# Withdrawable 12 kV vacuum circuit breaker

**Who and why**
- Panel builders who make 800 mm metal-clad cabinets need an indoor vacuum circuit breaker on its own truck, so that a substation can swap one without cutting busbars.

**Ratings**
- 12 kV, 50 Hz, 1250 A; 25 kA for 4 s, 63 kA peak.
- 42 kV for a minute, 75 kV impulse; creepage 20 mm/kV, for occasional condensation.
- IEC 62271-100 and -200; 10,000 operations.

**Use**
- Ready to close again within 15 s.
- Station battery 220 V DC, at most 2 A, starting peaks aside.
- With the battery dead, one person closes and opens it by hand.
- At most 150 kg.

**Safety**
- No racking while closed, no closing between positions, no racking while the cabinet is earthed, no second closing of a closed breaker.
- Interlocks survive 15 N m on the racking crank. Tripping is never blocked by them.

**Cabinet interfaces**
- Fixed contacts: diameter 49, pitch 210, at 280 and 555 above the rails, up to 3 off axis. Their tips lie 776 behind the anchor slots and enter 15 to 25 in service.
- Travel from test to service: 200.
- Flanged wheels: tread 35, flange 42, 652 over the outside.
- Anchor tongues: 20 x 6, 681 over the ends.
- Front closes an opening 638 wide and 633 high.
- 58-pole control socket, racking crank 13 square, 60 wide earth contact, two side-operated shutters.

**Business**
- 1500 a year; factory cost at most EUR 2,500.

**Maker**
- A medium-sized switchgear works with machining, sheet metal, welding, plating, painting, assembly and a high-voltage laboratory. Regional suppliers offer castings, forgings, extrusions, pressings, rubber, plastics, resin, ceramics, sintering, springs, heat treatment, vacuum brazing and electrical components.

**Design reasoning**

Sizes are in millimetres.

## What must be insulated, carried and moved

**1. Cast the interrupters into epoxy.** Creepage of 20 mm/kV at 12 kV is 240. A bare interrupter on support insulators has only its 158 long ceramic. So each pole is an epoxy body round the interrupter and both terminals, with a 2 silicone jacket between ceramic and resin. A hanging skirt inside makes the path from lower terminal to deck 252, and the insulating rod has 244. A tulip contact is 80 over its springs, so at 210 pitch 130 of air remains; 75 kV impulse asks 120.

**2. Size the copper for 4 s, not for 1250 A.** The 28 stems have 613 mm², and about 490 round their M12 threads. At 25 kA that is at most 51 A/mm², which warms them about 60 K in 4 s. The contact arms, 49 outside and 32 inside, have 1080 mm² and carry 1.2 A/mm² in service. The terminals are aluminium 6101-T6: copper would weigh 3.3 times as much, and cost and mass both count against it. Each tulip has 24 copper fingers on a carrier that floats 1.5 round its bushes, to follow a contact that stands off its axis.

**3. Contacts open 11, with 3.5 of wipe.** Eighteen disc springs in series press each closed pole with 3100 N against the 63 kA peak. That force is an estimate until the peak-current test.

## Where the closing energy comes from

**4. Store it in a spring.** Closing loads the contact springs with at most 3 x 3.1 kN x 3.5 mm = 33 J, and the opening spring with 600 N x 46 mm = 28 J. A solenoid that does 61 J in 50 ms needs 1.2 kW, over 5 A even without losses. The battery gives 2 A, and a dead one gives nothing. A tension spring from 1070 to 3320 N over 44 mm holds 96 J, 1.6 times the work.

**5. Put the mechanism in front of the poles.** Underneath, only 61 is left between the frame's bottom at 47 and the pole deck's underside at 108. The flywheel is 114 across and the large sprocket about as big. In front they fit a case 588 wide that ends 484 above the rails.

**6. Hold the contacts through toggles.** A lever of 100 to 66 turns 3100 N at the rod into 2050 N at the toggle. Closed, the 36 crank stands 17 degrees off the line of its link, so a pole loads the main shaft with 2050 N x 36 mm x sin 17° = 22 N m. A crank at right angles would give 74 N m, and the latch would carry it.

**7. Charge through a chain.** The spring resists with 53 N m; the 70 W gear motor gives 28 N m. Direct drive would overload it. Sprockets of 15 and 36 teeth give 67 N m, and one turn of the large one takes 12 s at 12 rpm. A 30:1 worm with a roller clutch drives the same chain by hand, in 72 turns.

**8. Let the cam run through.** A cam on the charging shaft pushes a roller on a needle bearing and carries the main shaft 1.5 degrees past its latched pose, so that the holding latch can drop in. The flywheel carries the cam over its crest. A sprag backstop keeps the cam from swinging back.

**9. Open by spring, brake by a bought buffer.** The opening spring pulls with 790 N closed and 410 N open. An M25 shock absorber of 25 stroke brakes the contacts and stops the shaft. A catalogue unit costs less than developing one.

## A truck that resists a forced crank

**10. Rack with a screw.** Six tulips need about 1300 N to ride onto their contacts. A two-start Tr18x8 screw covers 200 in 25 turns; a single start of the same pitch would take 50. Blocked at 15 N m, with about 39% efficiency, it pushes with 2π x 15/0.008 x 0.39 = 4.6 kN.

**11. Stiffen the crossbeam with its guard.** Between the tongues 4.6 kN bends the beam with about 760 N m. The 3 thick channel alone would see 600 MPa, beyond S355. Welded back to back with the drive guard it sees about 250 MPa at the guard's notch. Four flat lips carry on where the guard ends.

**12. Interlock by solid pieces.**
- Closed breaker: a 20 x 12 bolt stands in the truck's guide bar. 4.6 kN at 25.5 below the floor slot gives 117 N m and 147 MPa. The mechanism only pushes the bolt down; its own spring lifts it, so a pinched bolt doesn't stop a trip.
- Between positions: the guide bar lifts a slide 5, and this bars the closing shaft.
- Earthed cabinet: a bar pushed in by 12 puts a pin into a gate on the crossbeam.
- Closed already: a hook drops over an arm of the closing shaft.
- Tongues not fully out: catches stop a lobed collar on the racking screw.

**13. Weld the frame from 3 to 5 sheet.** The back wall folds on to become the pole deck. A large cast housing would need tooling that 1500 a year repays slowly. Welding moves the bearing seats, so they are bored in line afterwards, and the right main bearing floats 1.5 each way.

## Making it at 1500 a year

- **Frame, covers, truck, flat levers:** sheet pieces are laser-cut, and folded where needed. Only the drive guard, with its dent, needs a press tool.
- **Fingers:** 144 x 1500 = 216,000 a year, so they are blanked in a die. The carriers, 9,000 a year, use a compound die.
- **Cranks, rocker, cam:** investment castings with only bores and working faces cut. The cam is case-hardened.
- **Poles and rods:** epoxy gelled under pressure round their inserts. The pole's inside must let the core draw downward.
- **Interrupters:** fired alumina, drawn Kovar and stainless steel, turned copper, vacuum brazed.
- **Pins, rollers, ratchet:** turned from 16MnCr5, case-hardened and ground.
- **Fascia and buttons:** ABS mouldings.
- **Bought:** motor, chain, bearings, backstop, buffer, coils, switches, counter, foil links, disc springs, plug set.

## Order of assembly

1. Braze the interrupters, bolt on the upper terminals, cast the poles, then fit foil links and rods.
2. Weld and ream the cage of inner plates, weld the frame, bore its seats and coat it.
3. Fit the main shaft, linkage and racking bolt.
4. Fit the charging shaft, motor and chain, then latches and springs. Hang the closing spring slack and screw its anchor down.
5. Bolt on the poles. Half a turn of a clevis sets the wipe by 0.5.
6. Fit and wire the controls.
7. Build the truck and bolt it under the frame.
8. Add arms, tulips, barriers, plug and cover; test.

## Check against the brief

- **1250 A, 25 kA for 4 s, 63 kA peak:** to be tested; the earth path misses the 4 s, see below. Estimated loss is 3 x 45 µΩ x 1250² = 210 W.
- **42 and 75 kV:** to be tested; 130 of air between tulips.
- **Creepage 240:** met inside the pole with 244 or more. The outside paths over sleeves and sheds are estimated at 240 or more and need measuring.
- **IEC standards, 10,000 operations:** to be tested.
- **Ready within 15 s:** met at 220 V, 12 s at rated motor speed. Not shown at the 85% that IEC 62271-1 allows: 12/0.85 is already 14 s. The motor's curve at 187 V must settle it, or a faster motor.
- **2 A:** met; motor 0.6 A and one coil 0.9 A together draw 1.5 A.
- **Hand operation:** met, by worm and two buttons: 53 N m x 15/36 / 30 = 0.7 N m at the crank plus friction, and 600 N mm / 20 mm = 30 N at the stiffer button plus its spring.
- **150 kg:** met by estimate. I planned for 120 kg; the pieces add up to about 132 kg.
- **Cabinet interfaces:** met in width and depth. Contacts enter 20, within 15 to 25; tongues span 681, wheels 652, the front 638 x 633. The contact heights are not shown: 280 and 555 count from the wheels' flanges, and the treads lie 3.5 higher. On rails that carry the treads the contacts stand 3.5 low, beyond the 3 allowed, and the axles must sit 3.5 lower in the tray; the cabinet's rail section will tell. Shutter ramps and plug are to be tried in the cabinet. Following a contact 3 off axis is to be tested.
- **Interlocks:** to be tested. By geometry each forbidden move is barred, and a pinched bolt leaves the trip free; at 15 N m beam and bolt hold by calculation, with 250 and 147 MPa against the 355 of S355. The earthing bar, the S235 tongues and the screw's catches have yet to be calculated for it.
- **Cost:** not costed; every piece must be priced against the EUR 2,500 before release. Aluminium terminals, sheet work almost without dies and the catalogue buffer serve it.

Weak spots still open:
- A trip given during the closing stroke acts only once the cam has cleared its roller. The longest delay must be worked out, also for a tired closing spring, and the buyer asked whether his protection allows it.
- Opening speed, about 1.0 to 1.1 m/s by estimate, depends on one bought buffer. The speeds that the interrupter tolerates must be fixed, and a buffer specified that keeps to them cold and warm.
One that bars release:
- The two earth links have 90 mm² each, and the shorter takes about 70% of a fault: at 25 kA it reaches 200 °C in about 0.6 s, and within the 4 s of the main circuit it can burn through and leave the truck live to the touch. No breaker may be released until the links, their single M6 screws to the frame and the 60 x 3 earth strip, which is too thin as well, are stout enough for 25 kA over 4 s and have passed that in a high-power laboratory; the strip runs 1 above the rails, so it can only grow upward. To stay below 200 °C for 4 s, the strip needs about 330 mm², which is 5.5 thick at 60 wide, and each link about 230 mm²: the shorter one's share stays at 70% only while both have the same section. Still to be worked out are how the tray's floor and the earthing bar's guide on it make room for that strip, and a joint that spreads the current into the frame's 4 thick steel. The model still has the 90 mm² links, their single M6 screws and the 60 x 3 strip.

design.py (build123d, millimetres) builds the pieces and their assembly, and ends with product, the parts list, where each made piece names the folder of its shop programs. Its other words: bodies: what moves as one, the first standing still; joins: how the copies of a body hold; joints: a tree, each at 0 in the pose drawn; stops: copies that meet at the end of a range; loops: pins that close a linkage; couples: gears, screws, belts and cables; followers: pushed along until they touch; rolls: how it runs on the floor; springs: their two ends; order: each copy with the way it comes from, and how far; show: about six seconds of the product at work; along: threaded on before the wire is fixed; yearly: how many are made in a year; spec: the ratings, loads, sizes and flows of such a product; drives: what moves each axis; tools: tool points with their payload; harnesses: wires and cables with their ends, holds and runs, cut to length; fills: oil, gas, sand, potting or vacuum in a vessel, not drawn. Part 1 of 8:

FILE: design.py
"""Withdrawable indoor vacuum circuit breaker, 12 kV, 1250 A, 25 kA, with embedded poles and a spring mechanism.

It stands closed and discharged, in the test position. y = 0 is the front cover, z = 0 the rail under the wheel flanges.
The optional closing lock and overcurrent releases aren't fitted.
Pairs of numbers are (y, z) in the side elevation, and (x, z) on the front.
"""
import math

from build123d import *


def polar(radius, angle):
    return Vector(radius, 0).rotate(Axis.Z, angle)


def bearing_of(way):
    return math.degrees(math.atan2(way.Y, way.X))


def knee(start, first, end, second, side):
    """Where two links meet that hang from start and end; side 1 is left of the line between them."""
    span = (end - start).length
    return start + polar(first, bearing_of(end - start) + side * math.degrees(math.acos((first**2 + span**2 - second**2) / (2 * first * span))))


SIDES = (-1, 1)
CLEAR = {3: 3.4, 4: 4.5, 5: 5.5, 6: 6.6, 8: 9, 10: 11, 12: 13.5, 16: 17.5}  # screw holes, ISO 273
PITCH = {3: 0.5, 4: 0.7, 5: 0.8, 6: 1, 8: 1.25, 10: 1.5, 12: 1.75, 16: 2}  # coarse threads, ISO 261
CORE = {3: 2.5, 4: 3.3, 5: 4.2, 6: 5, 8: 6.8, 10: 8.5, 12: 10.2, 16: 14}  # their core holes
RUN_ON, POINT = 2, 0.3  # a blind core hole runs so many pitches past its thread; a drill's point, in diameters
PLAY, SNUG, END_PLAY, TIGHT = 0.06, 0.02, 0.1, 0.03  # off a running pin; off a shaft in pinned hubs; under a circlip; of a press fit
BUSH_OVERSIZE = 0.04  # a wrapped bush, ISO 3547, against its H7 seat
SIDE_PLAY, FLOAT = 0.5, 0.2  # between levers that pass each other, and at a welded, coated plate; round what sits loose on a pin
CIRCLIPS = {12: (11.5, 1, 1.8), 16: (15.2, 1, 2.2), 18: (17, 1.2, 2.4), 25: (23.9, 1.2, 3)}  # DIN 471: groove, thickness, width
CLIP_JOURNAL, CLIP_HOLE = 3.98, 8.2  # the radius of an 8 mm journal that takes a DIN 6799 clip 6, and the hole that runs on it
WASHERS = {4: (9, 4.3, 1), 5: (10, 5.3, 1), 6: (12, 6.4, 1.6), 8: (18, 8.4, 2), 10: (20, 10.5, 2), 12: (29, 13, 3), 16: (30, 17, 3)}  # outside, bore, thickness
WASHER_T = {size: thick for size, (_, _, thick) in WASHERS.items()}
SHOULDER_D, SHOULDER_L, SHOULDER_THREAD, SHOULDER_SHIM = 8, 10, 11, (14, 8, 1.5)  # ISO 7379 8 x 10; the DIN 988 shim leaves a piece of 8 its side play
SINK = {4: 8.96}  # head of ISO 10642

# Frame
FRAME_HALF, FRAME_T = 294, 4
INSIDE_HALF = FRAME_HALF - FRAME_T
FRAME_FRONT, CASE_BACK, FRAME_REAR = 4, 160, 388
FRAME_BOTTOM, DECK_Z, CASE_TOP = 47, 112, 484
SLOPE_TOP, SLOPE_FOOT = (CASE_BACK, 263), (212, DECK_Z)
WALL_Y, CEILING_Z, UNDER_DECK = CASE_BACK - FRAME_T, CASE_TOP - FRAME_T, DECK_Z - FRAME_T
LIFTING_HOLE, LIFTING_D = (127, 457), 29
HOOK_POCKET, HOOK_POCKET_DEEP, HOOK_POCKET_T = 56, 24, 2
DRIFT_HOLE = (138, 97)
OPTION_HOLES = [*((134, 297 + 32 * k) for k in range(4)), (134, 251), (132.5, 232), (138, 219), (127, 219), (96, 223)]
OPTION_PILOTS = [(107, 365), (107, 285), (114, 413)]
EARTH_SCREW, EARTH_LUG_X = (113, 345), 5.7 - INSIDE_HALF
BOND_SCREW = (377, 58)
BOND_Y, BOND_T, BOND_STEP, BOND_BAR, CLINCH_HOLE = (352, 382), 3, 22, (256, 343), 8.7  # on the tray's floor a link widens from that corner, for its holes
BOND_FEET = [(x, BOND_BAR[1] + 6) for x in (-245, -55, 200, 245)]
WALL_BOLT = (70, 322)  # shuts the fixing of the optional closing lock
FOOT_W, FOOT_L, FOOT_H, FOOT_THREAD, REAR_FOOT_Y = 30, 90, 20, 14, 260
FLOOR_T, FLOOR_REAR = 3, 118
PLATE_T, PLATE_FRONT = 5, 22
INNER_X, MOTOR_PLATE_X, OUTER_X = 40, 115, 180  # faces of the bearing plates toward the middle
INNER_FACE = INNER_X + PLATE_T
PLATE_KNEE, PLATE_TOE, INNER_BOTTOM, MOTOR_PLATE_TOP, MOTOR_NOTCH = (112, 125), 95, 145, 226, 19
PROP_TIP, PROP_ROOT = 16, 40  # the bearing plates back the cover beside the buttons
SHAFT_HOLE, BEARING_HOLE, ROD_HOLE, HAND_HOLE = 35, 53, 70, (70, [(90, 285)])
BOSS_L, CAP_D, CAP_HOLE = 25, 60, 53
WELD_PLAY = 1.5  # along a shaft, each way, for the width of the welded frame
MANDREL_HOLE = 14  # the lever lugs are welded on one mandrel through it, and a plug shuts it
LUG_X, LUG_T, LUG_L, LUG_H = 7, 5, 44, 40
DISTANCE_BARS, DISTANCE_BAR_D = [(36, 464), (138, 462), (156, 208)], 16
BEARING = (25, 33.6, 52, 15)  # 6205, and the backstop CSK25 PP: bore, inner ring, outside, width
MAIN_SEAT, CHARGING_SEAT, BUSH_SEAT, SEAT_LIP = BEARING[2:], (BEARING[2] - SNUG, 14), (34, 20), 2  # bore and length
MAIN_BOSS, CHARGING_BOSS, BUSH_BOSS_D, RING_GROOVE = (64, 46), (68, 46), 46, (55, 2.15)  # outside and lip; DIN 472 groove

# Cover and barriers
COVER_HALF, COVER_T, COVER_BOTTOM, COVER_LIP = 296, 1.5, 45, 12
COVER_TOP = CASE_TOP + COVER_T
COVER_LIP_Z = (62, 461)
COVER_SCREW_X, COVER_SCREW_Z = 279, FRAME_BOTTOM + FOOT_H / 2
COVER_PINS, COVER_PIN_D = [(s * 240, 8.2) for s in SIDES], 3  # the cover's lip hangs on them
BARRIER_HALF, BARRIER_T, BARRIER_FRONT, BARRIER_Y, BARRIER_REAR = 319, 2, 9, 60, 93
BARRIER_BOTTOM, BARRIER_TOP, BARRIER_NOTCH = 83, 633, (42, 7)
BARRIER_FOOT_Z, BARRIER_CHAMFER, BARRIER_LAP = (55, 460), 13, (283, 314)
BARRIER_BOLTS = [(82, 110), (82, 413)]
TOP_SCREW_X, TOP_SCREW_Z = 301, (502, 617)
GUSSET_SLOTS, GUSSET_SLOT = [(109, 531), (88, 506)], (14, 8)
PLUG_BRACKET_X, PLUG_BRACKET_W, PLUG_BRACKET_FRONT, PLUG_BRACKET_Z, PLUG_TAB = 259, 53, -47, (492, 505), (27, 12)
RAMP_Z, RAMP_H, RAMP_T, RAMP_FRONT, RAMP_L = 115, 82, 3, 260, 179
RAMP_BOLT_Y, RAMP_BOLT_DROP = (280, 350), 14
RAMP_BOLTS = [(y, RAMP_Z - RAMP_BOLT_DROP) for y in RAMP_BOLT_Y]

# Fascia; x from its own middle
FASCIA_X, FASCIA_Z, FASCIA_W, FASCIA_H = 4, 266, 392, 433
FIELD_HIGH, FASCIA_WALL, RELIEF, RIB, RIB_ROOT = 8, 2.5, 0.6, 1.4, 0.6
RIM_FOOT, RIM_SLOPE, RIM_COVE, RIM_W = 8, 30, 9, 15
WINDOW_X, WINDOW_Z, WINDOW, WINDOW_SPLAY, WINDOW_BEAD = (0, 109), 402, (37, 23), (9, 6), (71, 50, 10)
COUNTER_Z, COUNTER_WINDOW, COUNTER_SPLAY, COUNTER_BEAD = 345, (22, 9), (2, 2), (44, 29, 9)
WINDOW_FLOOR, COUNTER_FLOOR = -1, 3  # no finger passes between a window and its flag
RATING_FIELD, WARNING_FIELD, BUTTON_FIELD, BUTTON_PAD = (-117, 139, 80, 115), (-131, 368, 52, 86), (250, 95, 20), (48, 47, 16)
FLUTES, FLUTE_PITCH, FLUTE_W, FLUTE_L = 7, 6.5, 3.8, 358
LOOPS, BEAD_W = [(-29, 157, 60, 72, 13), (28, 120, 137, 44, 9), (78, 143, 95, 44, 10), (130, 155, 46, 38, 9), (100, 93, 58, 33, 9)], 3.6
CRANK_WELL, WELL_DRAFT = (31, -2, 23), 0.3  # diameter, floor and hole
BUTTON_X, BUTTON_D, BUTTON_WALL, WELL_DEEP = 71, 30, 2, 19
RELEASE_FACE, RELEASE_STROKE, BUTTON_FREE = 30, 7, 3  # a button runs free before it meets its lever, so that a push on the fascia releases nothing
BUTTON_TIP, BUTTON_TRAVEL = RELEASE_FACE - BUTTON_FREE, BUTTON_FREE + RELEASE_STROKE
BUTTON_FACE, BUTTON_BOSS, BUTTON_SHANK = -FIELD_HIGH - 1.5, 3, (5, 11)  # the end of the boss, and the stem's shank in it
FASCIA_SCREWS = [(s * 168, z) for s in SIDES for z in (78, 310, 420)] + [(s * BUTTON_X, FASCIA_Z + up * 30) for s in SIDES for up in SIDES]
TRIP_X, CLOSE_X = FASCIA_X - BUTTON_X, FASCIA_X + BUTTON_X

# Secondary plug, conduit and elbow
CONDUIT_Y, CONDUIT_START, CONDUIT_D, CONDUIT_BORE, CONDUIT_RIBS = 34, Vector(-158, 506), 38, 29, 52
CONDUIT_ROUTE = [(10, 0), (122, 45), (45.5, 45), (45.5, 65), (62.5, 32.5), (166, 0), (18, 8.5), (10, 0)]  # length, turn to the right
CONDUIT_GRIP, CONDUIT_ROOT = 10, 34
CONDUIT_WAVE = [(0.1, CONDUIT_D), (0.3, CONDUIT_ROOT), (0.7, CONDUIT_ROOT), (0.9, CONDUIT_D)]  # part of a rib's pitch, diameter
ELBOW_L, ELBOW_W, ELBOW_SPIGOT, ELBOW_THREAD = 63, 42, 32, 13
ELBOW_X = CONDUIT_START.X + ELBOW_L - ELBOW_W / 2
PLUG_L, PLUG_H, PLUG_W, GLAND_L, GLAND_DROP, PLUG_PIVOT = 199, 78, 44, 19, 21, (102, -38)
PLUG_WALL, PLUG_STEP, PLUG_PIVOT_D, PLUG_STUD, PLUG_STUD_R, PLUG_LEVER_T = 4, -52, 14, (100, -68), 6.5, 3
PLUG_SEAM, PLUG_ROOM = [(16, -5), (82, -5), (89, -10), (113, -10), (120, -6), (PLUG_L - 3, -6)], (6, PLUG_L - 5)
PLUG_BACK, PLUG_SOCKETS = -56, sorted((100 + 8 * (k - (count - 1) / 2), z) for count, z in ((19, -10), (20, 0), (19, 10)) for k in range(count))

# Truck
TRAY_HALF, TRAY_T, TRAY_FRONT, TRAY_BOTTOM, TRAY_TOP = 305, 3, 32, 4, 44
TRAY_FLOOR = TRAY_BOTTOM + TRAY_T
TRAY_LIP, TRAY_HOLES = 18, [(86 + 32 * k, 19) for k in range(3)]
WHEEL_Y, WHEEL_FLANGE, WHEEL_TREAD, WHEEL_HALF, AXLE_D = (53, 366), 42, 35, 326, 14
WHEEL_Z = WHEEL_FLANGE / 2
WHEEL_BORE, AXLE_THREAD = 16, 10
POST_X, POST_INSET, POST_D, POST_BORE, POST_FLOOR = 273, 79, 25, 18, 12
POSTS = [(s * POST_X, y + POST_INSET) for s in SIDES for y in (COVER_T, REAR_FOOT_Y)]
BEAM_HALF, BEAM_FRONT, BEAM_DEEP, BEAM_H, BEAM_T, BEAM_Z = 321, -2, 30, 38, 3, 23
TONGUE_HALF, TONGUE_Y, TONGUE_T, TONGUE_H, TONGUE_TRAVEL = 340.5, 13, 6, 20, 17
TONGUE_GUIDE_X, TONGUE_SHOULDER = 134, 178
LOCK_X, LOCK_OFF, LOCK_D, LOCK_TRAVEL, LOCK_FREE, LOCK_SPARE, LOCK_BLOCK_T = 119, 7, 6, 8, 1.5, 0.5, 8  # under the left tongue and over the right one
LOCK_COLLAR, LOCK_COLLAR_T, LOCK_COLLAR_R = TONGUE_Y - LOCK_FREE, 3, 8.5  # its rear face, and its sizes
CATCH_D, CATCH_WAIST, CATCH_LOBE_R, CATCH_LOBE_L, CATCH_PIN = 31, 24, 2.5, 5, 4.5  # the racking screw's lobed collar
CATCH_T, CATCH_EDGE, CATCH_TIP = 4, 6.5, 11  # the tongues' catches on it
LIP_X, LIP_W, LIP_T, LIP_GAP = (90, 210), 8, 3, 24  # flats on the edges of the crossbeam
HANDLE_X, HANDLE_SPAN, HANDLE_D, HANDLE_REACH, HANDLE_BEND, HANDLE_THREAD = 232, 90, 8, 41, 12, 12
GUARD_HALF, GUARD_DEEP, GUARD_H, GUARD_T = 150, 38, 40, 3
GUARD_CORNER, GUARD_NOTCH, GUARD_HOLE_D, GUARD_HOLES = (25, 28), (27, 13), 6, [(s * x, -28) for s in SIDES for x in (80, 90)]
DENT_Y, DENT_R, DENT_FLOOR_R, DENT_DEEP = -50, 42, 28, 2.5
GUARD_RIVETS, RIVET_HOLE, BEAM_PILOT, BEAM_PILOT_D = [(s * 80, -9) for s in SIDES], 4.2, (-226, 10), 5
RIVET_HOLES, BEAM_SLOT, BEAM_HOLE = [*GUARD_RIVETS, *((x, 0) for x, _ in GUARD_RIVETS)], (141, 0, 30, 6), (10, (-117, 0))
SOCKET_D, SOCKET_NECK, SOCKET_FLANGE, SOCKET_SCREW_X, SOCKET_HOLE = 42, 33.5, 12, 30, 24.25
SOCKET_EARS, SOCKET_PILOT, SOCKET_BORE, SOCKET_FUNNEL = [(28, -14), (41, -5), (41, 5), (28, 14)], 24, 27, 35
RACK_TRAVEL, RACK_SQUARE, RACK_TIP = 200, 13, -35
RACK_D, RACK_LEAD, RACK_PITCH, RACK_CLEARANCE, RACK_BACKLASH = 18, 8, 4, 0.25, 0.2  # ISO 2904 Tr18x8 (P4) LH
RACK_FLANK, RACK_BORE = RACK_D - RACK_PITCH / 2, RACK_D - RACK_PITCH
RACK_ROOT, NUT_ROOT = RACK_BORE - 2 * RACK_CLEARANCE, RACK_D + 2 * RACK_CLEARANCE
NUT_D, NUT_L, NUT_W, NUT_FLANGE, NUT_SCREW_X, COLLAR_D, COLLAR_L, COLLAR_PIN = 26, 36, 58, 8, 22, 26, 12, 5
NUT_Y = TRAY_FRONT - NUT_FLANGE
SOCKET_Y = BEAM_FRONT - GUARD_T
COLLAR_Y = (SOCKET_Y - 4.1 - COLLAR_L, NUT_Y - COLLAR_L, NUT_Y + NUT_L + RACK_TRAVEL)
COLLAR_PINS = [y + along for y, along in zip(COLLAR_Y, (COLLAR_L / 2, CATCH_PIN, COLLAR_L / 2))]
SOCKET_SPIGOT, SOCKET_FLOOR = SOCKET_Y - COLLAR_Y[1] + END_PLAY, SOCKET_Y - COLLAR_Y[0] - COLLAR_L - END_PLAY
GUIDE_X, GUIDE_T, GUIDE_W, GUIDE_END, GUIDE_PLAY, NOTCH = -83, 10, 40, 345, (1, 0.6), 3
SWITCH_L, SWITCH_W, SWITCH_H, SWITCH_OUT, SWITCH_HOLES, SWITCH_AXIS = 40, 22, 20, 8, 28, 16
POSITION_Y = 125
POSITION_X = [GUIDE_X - GUIDE_W / 2 + NOTCH - SWITCH_OUT, GUIDE_X + GUIDE_W / 2 - NOTCH + SWITCH_OUT]
POSITION_SCREWS = [(x + s * SWITCH_W / 2, POSITION_Y + end * SWITCH_HOLES / 2) for s, x in zip(SIDES, POSITION_X) for end in SIDES]
EARTH_STRIP_X, EARTH_STRIP_Y, STRIP_W, STRIP_T = 150, (110, 175, 240, 305), 60, 3
STRIP_ENDS, STRIP_KNEE, STRIP_RAMP, STRIP_GAP = (95, 372), 324, 10, 1  # it rises at that angle into a window of the tray
STRIP_TAIL = STRIP_KNEE + STRIP_T / math.tan(math.radians(STRIP_RAMP))
STRIP_STUDS = [(EARTH_STRIP_X + s * STRIP_W / 4, STRIP_ENDS[1] - 12) for s in SIDES]
STRIP_HOLE, STRIP_SINK = 4.8, 9  # for ISO 10642 M4

# Interlock with the cabinet's earthing switch; pairs are (x, y)
BAR_PIN, BAR_PIN_D, BAR_Z, BAR_W, BAR_T, BAR_TAIL, BAR_TRAVEL = Vector(260, 110), 12, 25.5, 24, 8, 16, 12
BAR_GUIDE_X, BAR_SHOULDER_X, BAR_GUIDE_T, BAR_GUIDE_W, BAR_GUIDE_FOOT, BAR_STOP_D = 175, 210, 6, 32, 80, 5
BAR_STOP = (TRAY_HALF - TRAY_T - BAR_STOP_D / 2, BAR_T / 2)
GATE_W, GATE_T, GATE_PLAY = 40, 5, 3
GATE_Z = BEAM_Z + BEAM_H / 2 - BEAM_T - GATE_T
GATE_X = BAR_PIN.X - (BAR_PIN_D + GATE_W) / 2 - SIDE_PLAY

# Poles; y from the pole's axis
POLE_X, POLE_Y, ARM_Z = (-210, 0, 210), 303, (280, 555)
POLE_R, POLE_FOOT_R, POLE_BOSS_D, POLE_BOX_Y, POLE_FLANGE_H = 60, 62, 75, 86, 31
POLE_BOX_HALF, POLE_SHOULDER, POLE_FLANGE, POLE_BLEND, SHOULDER_BLEND = 58, 9, (64, -71), 4, 2.5
POLE_FIN_Z, POLE_FIN_T, POLE_FIN_OUT, POLE_FIN_Y = (160, 180, 200, 220), 5, 16, 43
POLE_BOLTS = [(s * 48, y) for s in SIDES for y in (-55, 60)]
INSERT_D, INSERT_L, INSERT_THREAD = 18, 25, 17
CAVITY_R, POCKET_HALF, POCKET_Y, SKIRT_LIP, SKIRT_ROOT = 45, 27, 72, 190, 242
TERMINAL_D, TERMINAL_FACE, TERMINAL_PAD, TERMINAL_THREAD, TERMINAL_KEY = 52, 116, 268, 32, (84, 102, 258)
TERMINAL_TOP, TERMINAL_CROWN, TERMINAL_SEAT, TERMINAL_WELL, TERMINAL_HEAD, TERMINAL_NECK = 568, 3, 549, 30, 56, 42
TERMINAL_RIDGE, TERMINAL_NOSE = ARM_Z[1] + TERMINAL_NECK / 2, CAVITY_R + 3  # the lower terminal ends clear of the mould's core
FOIL_W, FOIL_T, FOIL_BOLTS, FOIL_THREAD = 50, 10, [(-11, 60), (11, 60)], 21
FOIL_EYE, FOIL_HOLE, FOIL_BIGHT, FOIL_BEND, FOIL_ENDS = 76, 24, -34, 10, (18, POCKET_Y - 1)
SLEEVE_START, SLEEVE_END, TULIP_END = 95, 287, 309
ARM_D, ARM_BORE, ARM_END, ARM_FLOOR = 49, 32, 275, 20  # for the fixed contact 49 of a 1250 A cabinet
FINGERS, FINGER_T, FINGER_L, FINGER_BACK, TULIP_BORE = 24, 4, 62, 37, 47
GARTER_D, GARTER_R, GARTER_AT = 5, 37.5, (6, 11, 51, 56)
CARRIER_T, CARRIER_BORE, CARRIER_SLOT, CARRIER_SCREW_R, CARRIER_ROOT, CARRIER_THREAD = 2.5, 22, FINGER_T + 0.2, 19.8, 29.5, 10
CARRIER_HOLE, CARRIER_BUSH, CARRIER_FLANGE = 10, (7, CARRIER_T + SIDE_PLAY), (13, 1.5)  # diameter and length

# Vacuum interrupter and its rod
CONTACT_Z, CONTACT_D, CONTACT_T, CONTACT_CUP_H, CONTACT_GAP, WIPE = 434, 56, 4, 16, 11, 3.5
BOTTLE_D, BOTTLE_BORE, BOTTLE_H, SHIELD_D, JACKET_T = 88, 76, 158, 70, 2
CONTACT_DIMPLE, CUP_WALL, CUP_DEEP, SUPPORT_D, SUPPORT_BORE, SUPPORT_L, SUPPORT_VENT = (16, 1), 8, 8, 22, 16, 9, 3
SLITS, SLIT_W, SLIT_SLANT, SLIT_D, SLIT_AT = 6, 1.5, 25, 50, (37, -3, 3.5)  # the slits of a contact cup, and their centre
END_CUP_T, END_CUP_H, END_CUP_HOLE, GUIDE_KEY = 1.2, 8, 34, (6, 37.4)
GUIDE_SEAT, GUIDE_H, GUIDE_DRAFT, GUIDE_FLANGE = END_CUP_HOLE / 2 - 0.05, 22, 0.6, (48, 2.5)
SNAP_W, SNAP_SLOT, SNAP_ROOT, SNAP_BITE, SNAP_T = 6, 1, 13, 0.6, (1.4, 1.8)  # the stem guide's arms; their thickness at tip and root
SHIELD_T, SHIELD_HOLE, END_SHIELD_HOLE = 0.8, 59, 53
LEDGE_D, LEDGE_H, SHIELD_BEAD = 71, 8, 2
STEM_D, STEM_FLANGE, STEM_BOTTOM, STEM_TOP, STEM_SPIGOT, STEM_THREAD, STEM_FLAT = 28, 46, 310, 527, 3, 31, (13, 385)
BELLOWS_D, BELLOWS_BORE = 52, 38
BOTTLE_BOTTOM, BOTTLE_TOP = CONTACT_Z - BOTTLE_H / 2, CONTACT_Z + BOTTLE_H / 2
BELLOWS_BOTTOM, BELLOWS_TOP = BOTTLE_BOTTOM - END_CUP_H, 405
ROD_BOTTOM, ROD_TOP, STUD_BOTTOM, STUD_TOP, STUD_HEAD, STUD_D, STUD_THREAD = 128, 246, 222, 338, (22, 12), 16, 38
CLAMP_PLATE, CLAMP_T = (84, 28), 5
CLAMP_Z = STEM_BOTTOM - FOIL_T - CLAMP_T
STUD_SHOULDER = CLAMP_Z - WASHER_T[12]
SPRING_CUP_D, SPRING_CUP_BORE, SPRING_CUP_BOTTOM, SPRING_CUP_TOP = 48, 38, 106, 180
RETAINER_D, RETAINER_PITCH, RETAINER_H, RETAINER_SLOT = 42, 1.5, 10, (5, 2)
PLUNGER_D, PLUNGER_COLLAR, FORK_DEEP, STACK_GUIDE = 32, 5, 16, (16, 12)
STACK_Z, STACK_H, STACK_DISCS = SPRING_CUP_BOTTOM + RETAINER_H + WIPE + PLUNGER_COLLAR, 36.5, 18
CLEVIS_THREAD, CLEVIS_RELIEF, CLEVIS_STUD, CLEVIS_GAP, CLEVIS_SCREW, CLEVIS_TAPPED, PLUNGER_HOLE = (12, 1), (10.4, 2), 18, 2, (6, 16), 12, 21  # half a turn sets the wipe by 0.5
PLUNGER_FACE = STACK_Z - PLUNGER_COLLAR
CLEVIS_TOP = PLUNGER_FACE - CLEVIS_GAP

# Main shaft, toggles and pole levers
MAIN, LEVER_PIVOT = Vector(142, 165), Vector(237, 83)
MAIN_D, JOURNAL_D, HUB_D, HUB_L, HUB_PIN, HUB_PIN_D = 30, 25, 44, 36, 12, 8
MAIN_SHOULDERS = [INSIDE_HALF - BOSS_L + SEAT_LIP - play for play in (0, WELD_PLAY)]  # from the middle; the left bearing places the shaft, the right one floats
PIN_D, EYE_R, EYE_BUSH_D, LEVER_T, LINK_T = 12, 12, 14, 12, 6
LINK_X = LEVER_T / 2 + SIDE_PLAY
GRIP = 2 * (LINK_X + LINK_T)
ROCKER_GRIP = GRIP + 2 * (SIDE_PLAY + LINK_T)
CRANK_R, TOGGLE_L, LEVER_FRONT = 36, 58, 100
LEVER_REAR = POLE_Y - LEVER_PIVOT.X
LEVER_SLOT = (LEVER_REAR - 0.5, LEVER_REAR + 1)
LEVER_TILT = math.degrees(math.atan((CONTACT_GAP + WIPE) / 2 / LEVER_REAR))
ROD_PIN = Vector(POLE_Y, LEVER_PIVOT.Y + (CONTACT_GAP + WIPE) / 2)
LEVER_PIN = LEVER_PIVOT + polar(LEVER_FRONT, 180 + LEVER_TILT)
CRANK_PIN = knee(MAIN, CRANK_R, LEVER_PIN, TOGGLE_L, -1)
CRANK_ANGLE = bearing_of(CRANK_PIN - MAIN)
SWING = CRANK_ANGLE - bearing_of(knee(MAIN, CRANK_R, LEVER_PIVOT + polar(LEVER_FRONT, 180 - LEVER_TILT), TOGGLE_L, -1) - MAIN)

# Rocker, latches and releases
ROCKER, ROCKER_R, CAM_ROLLER_R, ROLLER_R = Vector(MAIN.X, 325), 46, 14, 11
NEEDLE_PIN_D, ROCKER_PIN_D = PIN_D - 0.01, PIN_D - 0.03  # for the HN1210 in each roller: h6, and f7 where the pin turns in the rocker as well
NEEDLE_BEARING_BORE = 12  # shaft diameter, inside the needles
NEEDLE_BEARING_OD = 16  # outside diameter, once pressed in
NEEDLE_BEARING_L = 10  # width
NEEDLE_BEARING_NEEDLE = 1.5  # needle diameter
NEEDLE_BEARING_N = 28  # needles
NEEDLE_BEARING_WALL = 0.5  # cup wall
OVERTRAVEL, LATCH_SPARE = 1.5, 5  # degrees past the latched pose: the main shaft on the cam's crest, and the holding latch on its heel
ARM_ANGLE = 180 + SWING / 2
DRIVE_PIN, ROCKER_PIN = MAIN + polar(ROCKER_R, ARM_ANGLE), ROCKER + polar(ROCKER_R, ARM_ANGLE)
HOLD_PIN = DRIVE_PIN + Vector(0, 67)
FLAG_SCREWS = [DRIVE_PIN + Vector(0, up) for up in (104, 120)]
LATCH, LATCH_THRUST, LATCH_PIN_D, LATCH_EYE_R, LATCH_SPACER_D = Vector(74, 275), 118, 16, 14, 18
HALF_SHAFT, HALF_FLAT, RELEASE_PIN_D, RELEASE_HUB, SPACER_D = Vector(36, 246), 16, 4, 20, 16
HALF_FLAT_ANGLE = bearing_of(LATCH - HALF_SHAFT) + 22
LATCH_NOSE = HOLD_PIN - LATCH + polar(ROLLER_R, LATCH_THRUST)
CLOSE_SHAFT = Vector(60, 300)
COIL_L, COIL_W, COIL_H, COIL_SCREWS, COIL_PIN = 50, 44, 36, (10, 40), 14
TRIP_COIL, CLOSE_COIL = Vector(HALF_SHAFT.X + 6 + COIL_PIN, 226), Vector(CLOSE_SHAFT.X + 3 + COIL_PIN, 317)
COIL_HOLES = [coil + Vector(along, 0) for coil in (TRIP_COIL, CLOSE_COIL) for along in COIL_SCREWS]
PLATE_PIVOTS = [ROCKER, HALF_SHAFT, CLOSE_SHAFT]
PEG_SPAN, LATCH_SPAN, PEG_D, PEG_NECK = 42, 56, 4, 2.4
CLOSE_LATCH_X = 72
LEVER_PEGS = {"hold": LATCH + polar(32, 240), "trip": HALF_SHAFT + Vector(14, 12), "close": CLOSE_SHAFT + Vector(15, -16)}
PLATE_PEGS = {name: LEVER_PEGS[name] + polar(span, way) for name, span, way in (("hold", LATCH_SPAN, -60), ("trip", PEG_SPAN, 100), ("close", PEG_SPAN, -80))}
RETURN_X = {"hold": 22, "trip": -55, "close": 58}
PLATE_CLIPS = (-INNER_FACE - SIDE_PLAY - 1, INNER_FACE + SIDE_PLAY)
PIVOT_GRIP = 2 * (PLATE_CLIPS[1] - END_PLAY)

# Racking and closing interlocks
SLIDE_X, SLIDE_T, SLIDE_W, SLIDE_LIFT, SLIDE_STUD, BLOCKING_R = -95, 8, 18, 5, Vector(58, 180), 38
SLIDE_NOSE, SLIDE_THREAD, NOTCH_ROOT, NOTCH_FLANK, STUD_FLATS = 6, SHOULDER_THREAD + 2, 8, 35, 13
SLIDE_FOOT, SLIDE_SEAT, NOTCH_END = BEAM_Z + GUIDE_T / 2 - SLIDE_LIFT, SLIDE_X + SLIDE_T / 2 + FLOAT, SLIDE_X + SLIDE_T / 2 + 2
HOOK_T, HOOK_BITE, HOOK_LIFT = 3, 5, 5
HOOK_X = -ROCKER_GRIP / 2 - HOOK_T - FLOAT
BLOCKING_ARMS = [(SLIDE_X, 0), (HOOK_X - HOOK_T, 180)]
CLOSING_PINS = [CLOSE_LATCH_X, *(x for x, _ in BLOCKING_ARMS)]

# Charging gear
CHARGE, CHARGE_D, CHARGE_HUB, CHARGED = Vector(92, 380), 25, 40, 190
CAM_T, CAM_BASE, CAM_HUB = 11, 23, (-HUB_L / 2, 7)
# The cam's angle, and how steeply it lifts there: the contacts meet at 0.8 m/s, and past its crest it lets the linkage down onto the holding latch.
CAM_SLOPES = [(193, 0), (207, 0.62), (252, 0.43), (292, 0.28), (309, 0), (317, -0.06), (343, -0.055)]
(CAM_START, CAM_CREST), CAM_END = (turn for turn, slope in CAM_SLOPES if not slope), CAM_SLOPES[-1][0]
FLYWHEEL_X, FLYWHEEL_HUB, FLYWHEEL_D, FLYWHEEL_T = CAM_HUB[1] + SIDE_PLAY, 16, 114, 14.5
STOP_CRANK_X, STOP_CRANK_R, STOP_EYE_R = 53, 32, 11
STOP_ANGLE = 180 - CHARGED
STOP_PIN = CHARGE + polar(STOP_CRANK_R, STOP_ANGLE)
FLAG_PIVOT, FLAG_X, FLAG_T, FLAG_Y, FLAG_LIFT = Vector(143, 408), 89, 1.5, 10, 10
PLATE_STUDS = [FLAG_PIVOT, SLIDE_STUD]
SPRING_CRANK_X, SPRING_CRANK_R, SPRING_X, SPRING_ANCHOR, SPRING_PIN_D = 187, 22, 233, Vector(58, 84), 18
SPRING_ANGLE = bearing_of(SPRING_ANCHOR - CHARGE)
ANCHOR_HALF, ANCHOR_SPAN, ANCHOR_FLATS, ANCHOR_FLAT_L, ANCHOR_SEAT = 46, 76, 12, 16, FRAME_BOTTOM + FOOT_H
ANCHOR_SCREWS = [(SPRING_X + s * ANCHOR_SPAN / 2, SPRING_ANCHOR.X) for s in SIDES]
ANCHOR_SCREW_L = 80  # lets the closing spring go slack also from where the backstop holds its crank after a closing stroke
SADDLE_D, SADDLE_BORE, SADDLE_L, SADDLE_GROOVE = 30, 20, 20, 2
SADDLE_SEAT = SPRING_X - SPRING_CRANK_X - SADDLE_L / 2 - END_PLAY
SPRING_PIN = CHARGE + polar(SPRING_CRANK_R, SPRING_ANGLE)
CHAIN_X, CHAIN_PITCH, CHAIN_LINKS, CHAIN_ROLLER, CHAIN_TEETH, TOOTH_W = 133, 9.525, 74, 6.35, (15, 36), 5.3  # ISO 606 06B-1
MOTOR, MOTOR_SHAFT_D, MOTOR_SHAFT_END, MOTOR_PIN_X, MOTOR_PIN_D, JOURNAL_BUSH_D, JOURNAL_ROOT = Vector(56, 158), 20, 137, 125, 5, 14, 0.7
TENSIONER, TENSIONER_D, TENSIONER_HUB, TENSIONER_SLOT = Vector(105, 209), 30, 24, (-4, 14)  # inside the slack run
CHAIN_RATIO = CHAIN_TEETH[0] / CHAIN_TEETH[1]
CHARGING_TORQUE, MOTOR_TORQUE = 53, 28  # N m: the closing spring's peak on its shaft, and the gear motor's rating
MOTOR_SCREWS = [MOTOR + Vector(*p) for p in ((-24, -75), (27, -75), (29, 24))]
MOTOR_HOLE = 8  # round M6: the motor finds the line of the sprocket's journal before it is tightened
WORM_X, WORM_MODULE, WORM_TEETH, WORM_D, WORM_L, WORM_JOURNAL = 165, 2, 30, 20, 40, 14
WORM_Z = MOTOR.Y + (WORM_MODULE * WORM_TEETH + WORM_D) / 2
WORM_BLOCK_T, WORM_BLOCK_W, WORM_BLOCK_THREAD, WORM_BLOCK_HOLE, WORM_END, WORM_FLATS = 12, 25, 8, 5.2, 9, 12
WORM_FACE, WORM_BACKLASH, CLUTCH_D, CLUTCH_L, CLUTCH_X, SHIM_T = 14, 0.25, 32, 30, 160, 1  # HFL2530
CLUTCH_ROOM = [CLUTCH_X + s * (CLUTCH_L / 2 + SHIM_T + END_PLAY) for s in SIDES]
RACE_END = OUTER_X - JOURNAL_ROOT
WORM_LEAD, WORM_ROOT = math.pi * WORM_MODULE, WORM_D - 2.4 * WORM_MODULE
WORM_BLOCK_Y = [MOTOR.X + s * (WORM_L / 2 + 0.1 + WORM_BLOCK_T / 2) for s in SIDES]
WORM_SCREWS = [(y, WORM_Z + s * 8) for y in WORM_BLOCK_Y for s in SIDES]
PAWL_X, PAWL_T, PAWL_PIVOT, PAWL_TAIL, RATCHET_SET, RATCHET_PIN = 141, 8, Vector(21, -25.5), polar(45, -80), -23, 15.5
PAWL_AT = CHARGE + PAWL_PIVOT.rotate(Axis.Z, RATCHET_SET)
PAWL_SEAT = 10  # the shoulder of the pawl's screw sits so deep in an H7 bore of the sprocket, and its thread only holds it in
RATCHET_D, RATCHET_L, RATCHET_ROOT, RATCHET_CORNER, RATCHET_FLOOR = 48, 22.5, 18, 1.5, 1
PAWL_PEG, PAWL_SPRING_X, SHOULDER_HOLE = Vector(29, -11), PAWL_X + 18, 8.1
PAWL_PEGS = [CHARGE + at.rotate(Axis.Z, RATCHET_SET) for at in (PAWL_PEG + polar(PEG_SPAN, 103), PAWL_PEG)]  # in the sprocket, in the pawl
RELEASE_PIN = CHARGE + polar(49, RATCHET_SET + 110)  # the pawl drives to 187 degrees; the spring takes over at 183
CHARGE_BEARINGS = (CHARGING_SEAT[1] - BEARING[3] - INNER_X, OUTER_X - CHARGING_SEAT[1])
KEY_W, KEY_H, KEY_L, KEY_SEAT, KEYWAY, BACKSTOP_PIN_L = 8, 5, 14, CHARGE_D / 2 - 3.1, 2, 10  # DIN 6885-3, in the backstop
SPROCKET_BUSH_D, SPROCKET_BUSH_L = 28, 20
SPROCKET_BUSH_X = PAWL_X - FLOAT - SPROCKET_BUSH_L
CHARGE_CLIPS = [CHARGE_BEARINGS[0] - CIRCLIPS[CHARGE_D][1], CHARGE_BEARINGS[0] + BEARING[3], SPROCKET_BUSH_X - END_PLAY - CIRCLIPS[CHARGE_D][1]]  # the backstop alone places the shaft
CHARGE_PINS = [(-HUB_PIN, 0), (FLYWHEEL_X + FLYWHEEL_HUB / 2, 0), (CLOSE_LATCH_X, STOP_ANGLE), (PAWL_X + RATCHET_PIN, RATCHET_SET), (SPRING_CRANK_X + 7, SPRING_ANGLE)]

# Opening spring, buffer and controls
OPENING_X, BUFFER_X, SHAFT_LEVER_R, OPENING_ANCHOR = -92, -160, 60, Vector(88, 420)
OPENING_SPRING_X = OPENING_X - 26
MAIN_HUBS = [*((x, CRANK_ANGLE) for x in POLE_X), (OPENING_X, ARM_ANGLE), (BUFFER_X, ARM_ANGLE)]
SHAFT_LEVER_PIN = MAIN + polar(SHAFT_LEVER_R, ARM_ANGLE)
STRIKER = Vector(SHAFT_LEVER_R, -5)  # the centre of the shaft lever's round nose, which meets the buffer's cap squarely
BUFFER_D, BUFFER_PITCH, BUFFER_L, BUFFER_THREAD, BUFFER_STROKE, BUFFER_CAP = 25, 1.5, 110, (-3, -100), 25, 12  # it brakes from the first millimetre of the gap, and so sets the opening speed
BUFFER_Z = (MAIN + STRIKER.rotate(Axis.Z, ARM_ANGLE - SWING)).Y + EYE_R + BUFFER_CAP  # the body's end
BUFFER_SHELF_Z, BUFFER_SHELF_T, BUFFER_SHELF_W, BUFFER_SHELF_Y, BUFFER_RIB_GAP, BUFFER_RIB_Z = 232, 12, 37, (68, 118), 27, (128, 310)
BOLT_R, BOLT_W, BOLT_L, BOLT_LEAD, BOLT_PLAY = 38, 20, 132, 3, 1.5  # the racking bolt
BOLT_GUIDE_Z, BOLT_GUIDE_T, BOLT_GUIDE_W, BOLT_STOP_Z, BOLT_STOP_D = 114, 6, 28, 81, 5
BOLT_LIFT = BOLT_GUIDE_Z - BOLT_STOP_Z - BOLT_STOP_D / 2
BOLT_X, BOLT_PIN = OPENING_X + LEVER_T + SIDE_PLAY, MAIN + polar(BOLT_R, ARM_ANGLE)
AUX, AUX_X, AUX_L, AUX_CRANK_R, AUX_LINK_L, AUX_LINK_T, AUX_LINK_X = Vector(128, 290), -190, 72.5, 40, 132, 3, -182
AUX_GRIP = AUX_LINK_T + 2 * END_PLAY
AUX_PIN = knee(AUX, AUX_CRANK_R, SHAFT_LEVER_PIN, AUX_LINK_L, -1)
AUX_SCREWS = [(AUX_X - along, AUX.Y) for along in (10, AUX_L - 10)]
MOTOR_SWITCH = CHARGE - Vector(STOP_CRANK_R + STOP_EYE_R + SWITCH_OUT - 4, 6)  # untouched until 183 degrees, so that the spring's own fall onto the latch works it
MOTOR_SWITCH_SCREWS = [MOTOR_SWITCH + Vector(-SWITCH_W / 2, s * SWITCH_HOLES / 2) for s in SIDES]
COUNTER_BOTTOM, COUNTER_TOP, COUNTER_SCREWS = COUNTER_Z - 12, COUNTER_Z + 9, [(FASCIA_X + s * 8, 20) for s in SIDES]
COUNTER_PLUNGER_D, COUNTER_PLUNGER_IN, COUNTER_PLUNGER_OUT, COUNTER_SPARE = 8, 10, 3, 2
BOARD_AT, BOARD_W, BOARD_H, BOARD_T, BOARD_HOLE, STANDOFF_L, STANDOFF_STUD = (-200, 412), 120, 100, 2, 4.3, 20, 6
BOARD_HOLES = [(sx * (BOARD_W / 2 - 6), sz * (BOARD_H / 2 - 6)) for sx in SIDES for sz in SIDES]

# Wiring
AUX_W, AUX_DECKS = 44, [-10 - 17.5 * k for k in range(4)]
AUX_TERMINALS = [(up, side) for up in (13.5, 4.5, -4.5, -13.5) for side in (-3, 3)]  # of a deck: two NO, then two NC contacts
SWITCH_END, SWITCH_TERMINALS = SWITCH_L / 2 + 8, [(-3.5 - 5 * k, z) for k in range(4) for z in (7, 13)]
MOTOR_CAN, MOTOR_L, MOTOR_TABS, COIL_D, COIL_TABS = (0, -52), 148, (-6, 6), 31, (30, 40)
TAB, TAB_L = (4.8, 0.8), 7.5  # DIN 46244
LOOM_HOLE, PLATE_HOLE, FLOOR_HOLE, LOOM_Y, MOUNT_H = 30, (62, 450), (-190, 60), 65, 5
LOOM_FORK, LOOM_D, LOOM_BRACKET_W, TIE_BRIDGE, TIE_SLOT = Vector(-180, CONDUIT_Y, 425), 20, 20, 10, (10, 4)
TRAY_TIES, TRAY_LOOM_D = {name: (GUIDE_X + s * (GUIDE_W / 2 + 6), 62) for name, s in zip(("bar left", "bar right"), SIDES)}, 8.4  # they hold the truck's loom on the floor, clear under the sliding guide bar

# Springs: outside diameter and wire
CLOSING_COIL, OPENING_COIL, RETURN_COIL, LATCH_COIL, HOOK_GROOVE = (58, 10), (36, 5), (7, 0.8), (7.5, 1.2), 1
TONGUE_COIL, LOCK_COIL, BAR_COIL, BUTTON_COIL, BOLT_COIL = (12, 1.2), (9, 0.6), (22, 1.5), (14, 0.9), (28, 1.7)

LOW, CUT = (Align.CENTER, Align.CENTER, Align.MIN), Mode.SUBTRACT
LEFT, RIGHT, FRONT, BACK, DOWN, UP = (-1, 0, 0), (1, 0, 0), (0, -1, 0), (0, 1, 0), (0, 0, -1), (0, 0, 1)


# ---------------------------------------------------------------- sketches and places that many pieces use


def outline(*corners):
    """A polygon; a third number is that corner's radius."""
    corners = [(c.X, c.Y) if isinstance(c, Vector) else c for c in corners]
    with BuildSketch() as sketch:
        Polygon(*[c[:2] for c in corners], align=None)
        for u, v, radius in (c for c in corners if any(c[2:])):
            fillet(sketch.vertices().sort_by_distance((u, v, 0))[0], radius)
    return sketch.sketch


def folded(thick, *path, inside=0):
    """The section of a folded sheet that lies to the left of the path; the inside radius is its thickness, unless one is given."""
    points, inside = [Vector(*p) for p in path], inside or thick
    normals = [(b - a).normalized().rotate(Axis.Z, 90) for a, b in zip(points, points[1:])]
    near, far = [], []
    for p, before, after in zip(points, normals[:1] + normals, normals + normals[-1:]):
        q, turn = p + (before + after) * (thick / (1 + before.dot(after))), before.cross(after).Z
        radii = [(), ()] if abs(turn) < 1e-6 else [(inside + thick,), (inside,)] if turn > 0 else [(inside,), (inside + thick,)]
        near.append((p.X, p.Y, *radii[0]))
        far.append((q.X, q.Y, *radii[1]))
    return outline(*near, *far[::-1])


def web(start, start_r, end, end_r):
    """Two eyes and the tangents between them."""
    start, end = Vector(start), Vector(end)
    way, spread = bearing_of(end - start), math.degrees(math.acos((start_r - end_r) / (end - start).length))
    with BuildSketch() as sketch:
        with BuildLine():
            first = ThreePointArc(start + polar(start_r, way + spread), start - polar(start_r, way), start + polar(start_r, way - spread))
            second = ThreePointArc(end + polar(end_r, way - spread), end + polar(end_r, way), end + polar(end_r, way + spread))
            Line(first @ 1, second @ 0)
            Line(second @ 1, first @ 0)
        make_face()
    return sketch.sketch


def rounds(diameter, *centres):
    with BuildSketch() as sketch:
        with Locations(*(centres or [(0, 0)])):
            Circle(diameter / 2)
    return sketch.sketch


def panel(u0, u1, v0, v1, radius=0):
    return outline(*[(u, v, radius) if radius else (u, v) for u, v in ((u0, v0), (u1, v0), (u1, v1), (u0, v1))])


def pad(u, v, wide, high, radius=0):
    return panel(u - wide / 2, u + wide / 2, v - high / 2, v + high / 2, radius)


def slideway(u, v, wide, high):
    """The opening in which a bar of that section slides."""
    return pad(u, v, wide + 0.3, high + 0.3)


def along_x(sketch, start, end, mode=Mode.ADD):
    """Extrudes a sketch in (y, z) into the piece that is being built."""
    extrude(Plane.YZ.offset(start) * sketch, end - start, dir=RIGHT, mode=mode)


def along_y(sketch, start, end, mode=Mode.ADD):
    """Extrudes a sketch in (x, z)."""
    extrude(Plane.XZ.offset(-start) * sketch, end - start, dir=BACK, mode=mode)


def along_z(sketch, start, end, mode=Mode.ADD):
    """Extrudes a sketch in (x, y)."""
    extrude(Plane.XY.offset(start) * sketch, end - start, dir=UP, mode=mode)


def turned(*profile, mode=Mode.ADD):
    """Revolves a profile in (radius, z)."""
    revolve(Plane.XZ * outline(*profile), Axis.Z, mode=mode)


def on_x(x, at=(0, 0), turn=0):
    """The place of a piece whose own z runs to the right, and whose x and y lie in the side elevation."""
    return Pos(x, Vector(at).X, Vector(at).Y) * Plane.YZ.location * Rot(0, 0, turn)


def facing(way, x, y, z, turn=0):
    """The place of a piece whose own z points that way."""
    return Plane((x, y, z), x_dir=BACK if way[0] else RIGHT, z_dir=way).location * Rot(0, 0, turn)


def blind_thread(size, depth, *places):
    """Taps down from each place, whose own z points out of the piece."""
    core, floor = CORE[size] / 2, depth + RUN_ON * PITCH[size]
    profile = Plane.XZ * outline((0, 0), (0, -floor - POINT * CORE[size]), (core, -floor), (core, -depth), (size / 2, -depth), (size / 2, 0))
    for place in places:
        revolve(place * profile, Axis(place), mode=CUT)


def hook_groove(pin, wire, z, deep=HOOK_GROOVE):
    """Keeps a tension spring's hook in its place on a pin."""
    radius = wire / 2 + 0.5
    with Locations((0, 0, z)):
        Torus(pin / 2 - deep + radius, radius, mode=CUT)


def blend(casting, radius):
    """Fillets the inside corners."""
    fillet([edge for edge in casting.edges() if sum(edge in face.edges() for face in casting.faces()) == 2 and is_hollow(casting.part, edge)], radius)


def is_hollow(part, edge):
    first, second = (face.normal_at(edge @ 0.5) for face in part.faces() if edge in face.edges())
    return first.dot(second) < 0.9 and part.is_inside(edge @ 0.5 + (first - second) * 0.1)


# ---------------------------------------------------------------- welded frame


def make_side_plate():
    with BuildPart() as plate:
        along_z(outline((FRAME_FRONT, FRAME_BOTTOM), (FRAME_REAR, FRAME_BOTTOM), (FRAME_REAR, DECK_Z, 8), (*SLOPE_FOOT, 4), (*SLOPE_TOP, 4), (CASE_BACK, CASE_TOP, 3), (FRAME_FRONT, CASE_TOP)), 0, FRAME_T)
        for diameter, centres in (
            (LIFTING_D, [LIFTING_HOLE]),
            (CAP_HOLE, [MAIN]),
            (MANDREL_HOLE, [LEVER_PIVOT]),
            (11, [DRIFT_HOLE]),
            (5.5, OPTION_HOLES),
            (4, OPTION_PILOTS),
            (CLEAR[6], [BOND_SCREW]),  # bare on both faces
            (5, [EARTH_SCREW]),  # M5
            (6, BARRIER_BOLTS + RAMP_BOLTS),  # M6
        ):
            along_z(rounds(diameter, *centres), 0, FRAME_T, CUT)
    return plate.part


def make_back_wall():
    """Runs down the back of the case and on as the deck that the poles stand on."""
    with BuildPart() as wall:
        along_x(folded(FRAME_T, (FRAME_REAR, FRAME_BOTTOM), (FRAME_REAR, DECK_Z), SLOPE_FOOT, SLOPE_TOP, (CASE_BACK, CEILING_Z)), -INSIDE_HALF, INSIDE_HALF)
        along_z(rounds(ROD_HOLE, *[(x, POLE_Y) for x in POLE_X]), UNDER_DECK, DECK_Z, CUT)
        along_z(rounds(CLEAR[10], *[(x + u, POLE_Y + v) for x in POLE_X for u, v in POLE_BOLTS]), UNDER_DECK, DECK_Z, CUT)
        along_y(rounds(CLEAR[6], *AUX_SCREWS), WALL_Y, CASE_BACK, CUT)
        along_y(Pos(BOARD_AT) * rounds(4, *BOARD_HOLES), WALL_Y, CASE_BACK, CUT)  # M4
        along_y(rounds(6, WALL_BOLT), WALL_Y, CASE_BACK, CUT)  # M6
    return wall.part

def make_roof():
    with BuildPart() as roof:
        along_z(panel(-INSIDE_HALF, INSIDE_HALF, FRAME_FRONT, CASE_BACK), 0, FRAME_T)
        along_z(rounds(ELBOW_SPIGOT + 0.4, (ELBOW_X, CONDUIT_Y)), 0, FRAME_T, CUT)  # gland hole M32
        along_z(rounds(COVER_PIN_D, *COVER_PINS), 0, FRAME_T, CUT)
    return roof.part


def make_floor_plate():
    half, tab = INSIDE_HALF - FOOT_W, BOLT_PIN.X + BOLT_W + 8
    with BuildPart() as floor:
        along_z(outline((-half, FRAME_FRONT), (half, FRAME_FRONT), (half, FLOOR_REAR), (BOLT_X + 40, FLOOR_REAR, 5), (BOLT_X + 22, tab, 5), (BOLT_X - 22, tab, 5), (BOLT_X - 40, FLOOR_REAR, 5), (-half, FLOOR_REAR)), 0, FLOOR_T)
        along_z(slideway(SLIDE_X, SLIDE_STUD.X, SLIDE_T, SLIDE_W), 0, FLOOR_T, CUT)
        along_z(pad(BOLT_X, BOLT_PIN.X, LEVER_T + BOLT_PLAY, BOLT_W + SIDE_PLAY), 0, FLOOR_T, CUT)
        along_z(rounds(LOOM_HOLE, FLOOR_HOLE), 0, FLOOR_T, CUT)
        along_z(rounds(CLEAR[10], ANCHOR_SCREWS[0]), 0, FLOOR_T, CUT)
    return floor.part


def make_frame_foot():
    """Takes a truck bolt from below, on a bare seat, and at the front a cover screw and an anchor screw. z = 0 is half its height; x = 0 lies on the side plate."""
    with BuildPart() as foot:
        along_z(panel(0, FOOT_W, 0, FOOT_L), -FOOT_H / 2, FOOT_H / 2)
        along_z(rounds(10, (INSIDE_HALF - POST_X, POST_INSET)), -FOOT_H / 2, FOOT_H / 2, CUT)  # M10
        along_z(rounds(8, (INSIDE_HALF - ANCHOR_SCREWS[1][0], SPRING_ANCHOR.X - COVER_T)), -FOOT_H / 2, FOOT_H / 2, CUT)  # M8
        blind_thread(5, FOOT_THREAD, facing(FRONT, INSIDE_HALF - COVER_SCREW_X, 0, 0))
    return foot.part


def make_hook_pocket():
    """Keeps the crane's hook, and fingers, out of the case. The origin is the corner of side plate, roof and back wall."""
    side, deep, t = HOOK_POCKET, HOOK_POCKET_DEEP, HOOK_POCKET_T
    section = folded(t, (side, 0), (side, deep), (0, deep))
    with BuildPart() as pocket:
        along_x(section, 0, side - 3 * t)
        along_y(section, 0, side - 3 * t)
    return pocket.part


def earth_link(side):
    """Bonds a bare pad of the frame to a stud of the earth strip; the two links give 180 mm2 of copper for 25 kA."""
    wall, step_x, step_z, end = side * INSIDE_HALF, side * (INSIDE_HALF - BOND_STEP), TRAY_TOP + 0.5, EARTH_STRIP_X + side * STRIP_GAP
    (corner, edge), top = BOND_BAR, TRAY_FLOOR + BOND_T
    with BuildPart() as link:
        along_y(folded(BOND_T, *[(wall, BOND_SCREW[1] + 12), (wall, step_z), (step_x, step_z), (step_x, TRAY_FLOOR), (end, TRAY_FLOOR)][::-side]), *BOND_Y)
        along_z(outline((side * corner, BOND_Y[0]), (side * corner, edge, 3), (end, edge, 3), (end, BOND_Y[0])), TRAY_FLOOR, top)
        along_x(rounds(CLINCH_HOLE, BOND_SCREW), wall, step_x, CUT)
        along_z(rounds(CLEAR[5], *BOND_FEET), TRAY_FLOOR, top, CUT)
        along_z(rounds(CLEAR[8], *STRIP_STUDS), TRAY_FLOOR, top, CUT)
    return link.part


def make_left_earth_link():
    return earth_link(-1)


def make_right_earth_link():
    return earth_link(1)


def wall_at(z):
    """The inside of the back wall's slope at that height."""
    top, slope = Vector(SLOPE_TOP), Vector(SLOPE_FOOT) - Vector(SLOPE_TOP)
    return top.X + (z - top.Y) * slope.X / slope.Y + FRAME_T * slope.length / slope.Y


def plate_knee():
    """A bearing plate's lower edge, where it passes over the pole levers to the back wall."""
    y, z = PLATE_KNEE
    return (y, z, 10), (wall_at(z), z)


def wall_edge():
    """Its edge from there up the back wall and forward under the roof, relieved at the bend."""
    bend = SLOPE_TOP[1]
    return *plate_knee(), (wall_at(bend - 8), bend - 8), (WALL_Y - 4, bend - 2), (WALL_Y, bend + 6), (WALL_Y, CEILING_Z), (PLATE_FRONT, CEILING_Z)


def cover_prop():
    """The nose on its front edge, just clear of the cover."""
    tip = COVER_T + SIDE_PLAY
    return (PLATE_FRONT, FASCIA_Z + PROP_ROOT / 2, 5), (tip, FASCIA_Z + PROP_TIP / 2, 3), (tip, FASCIA_Z - PROP_TIP / 2, 3), (PLATE_FRONT, FASCIA_Z - PROP_ROOT / 2, 5)
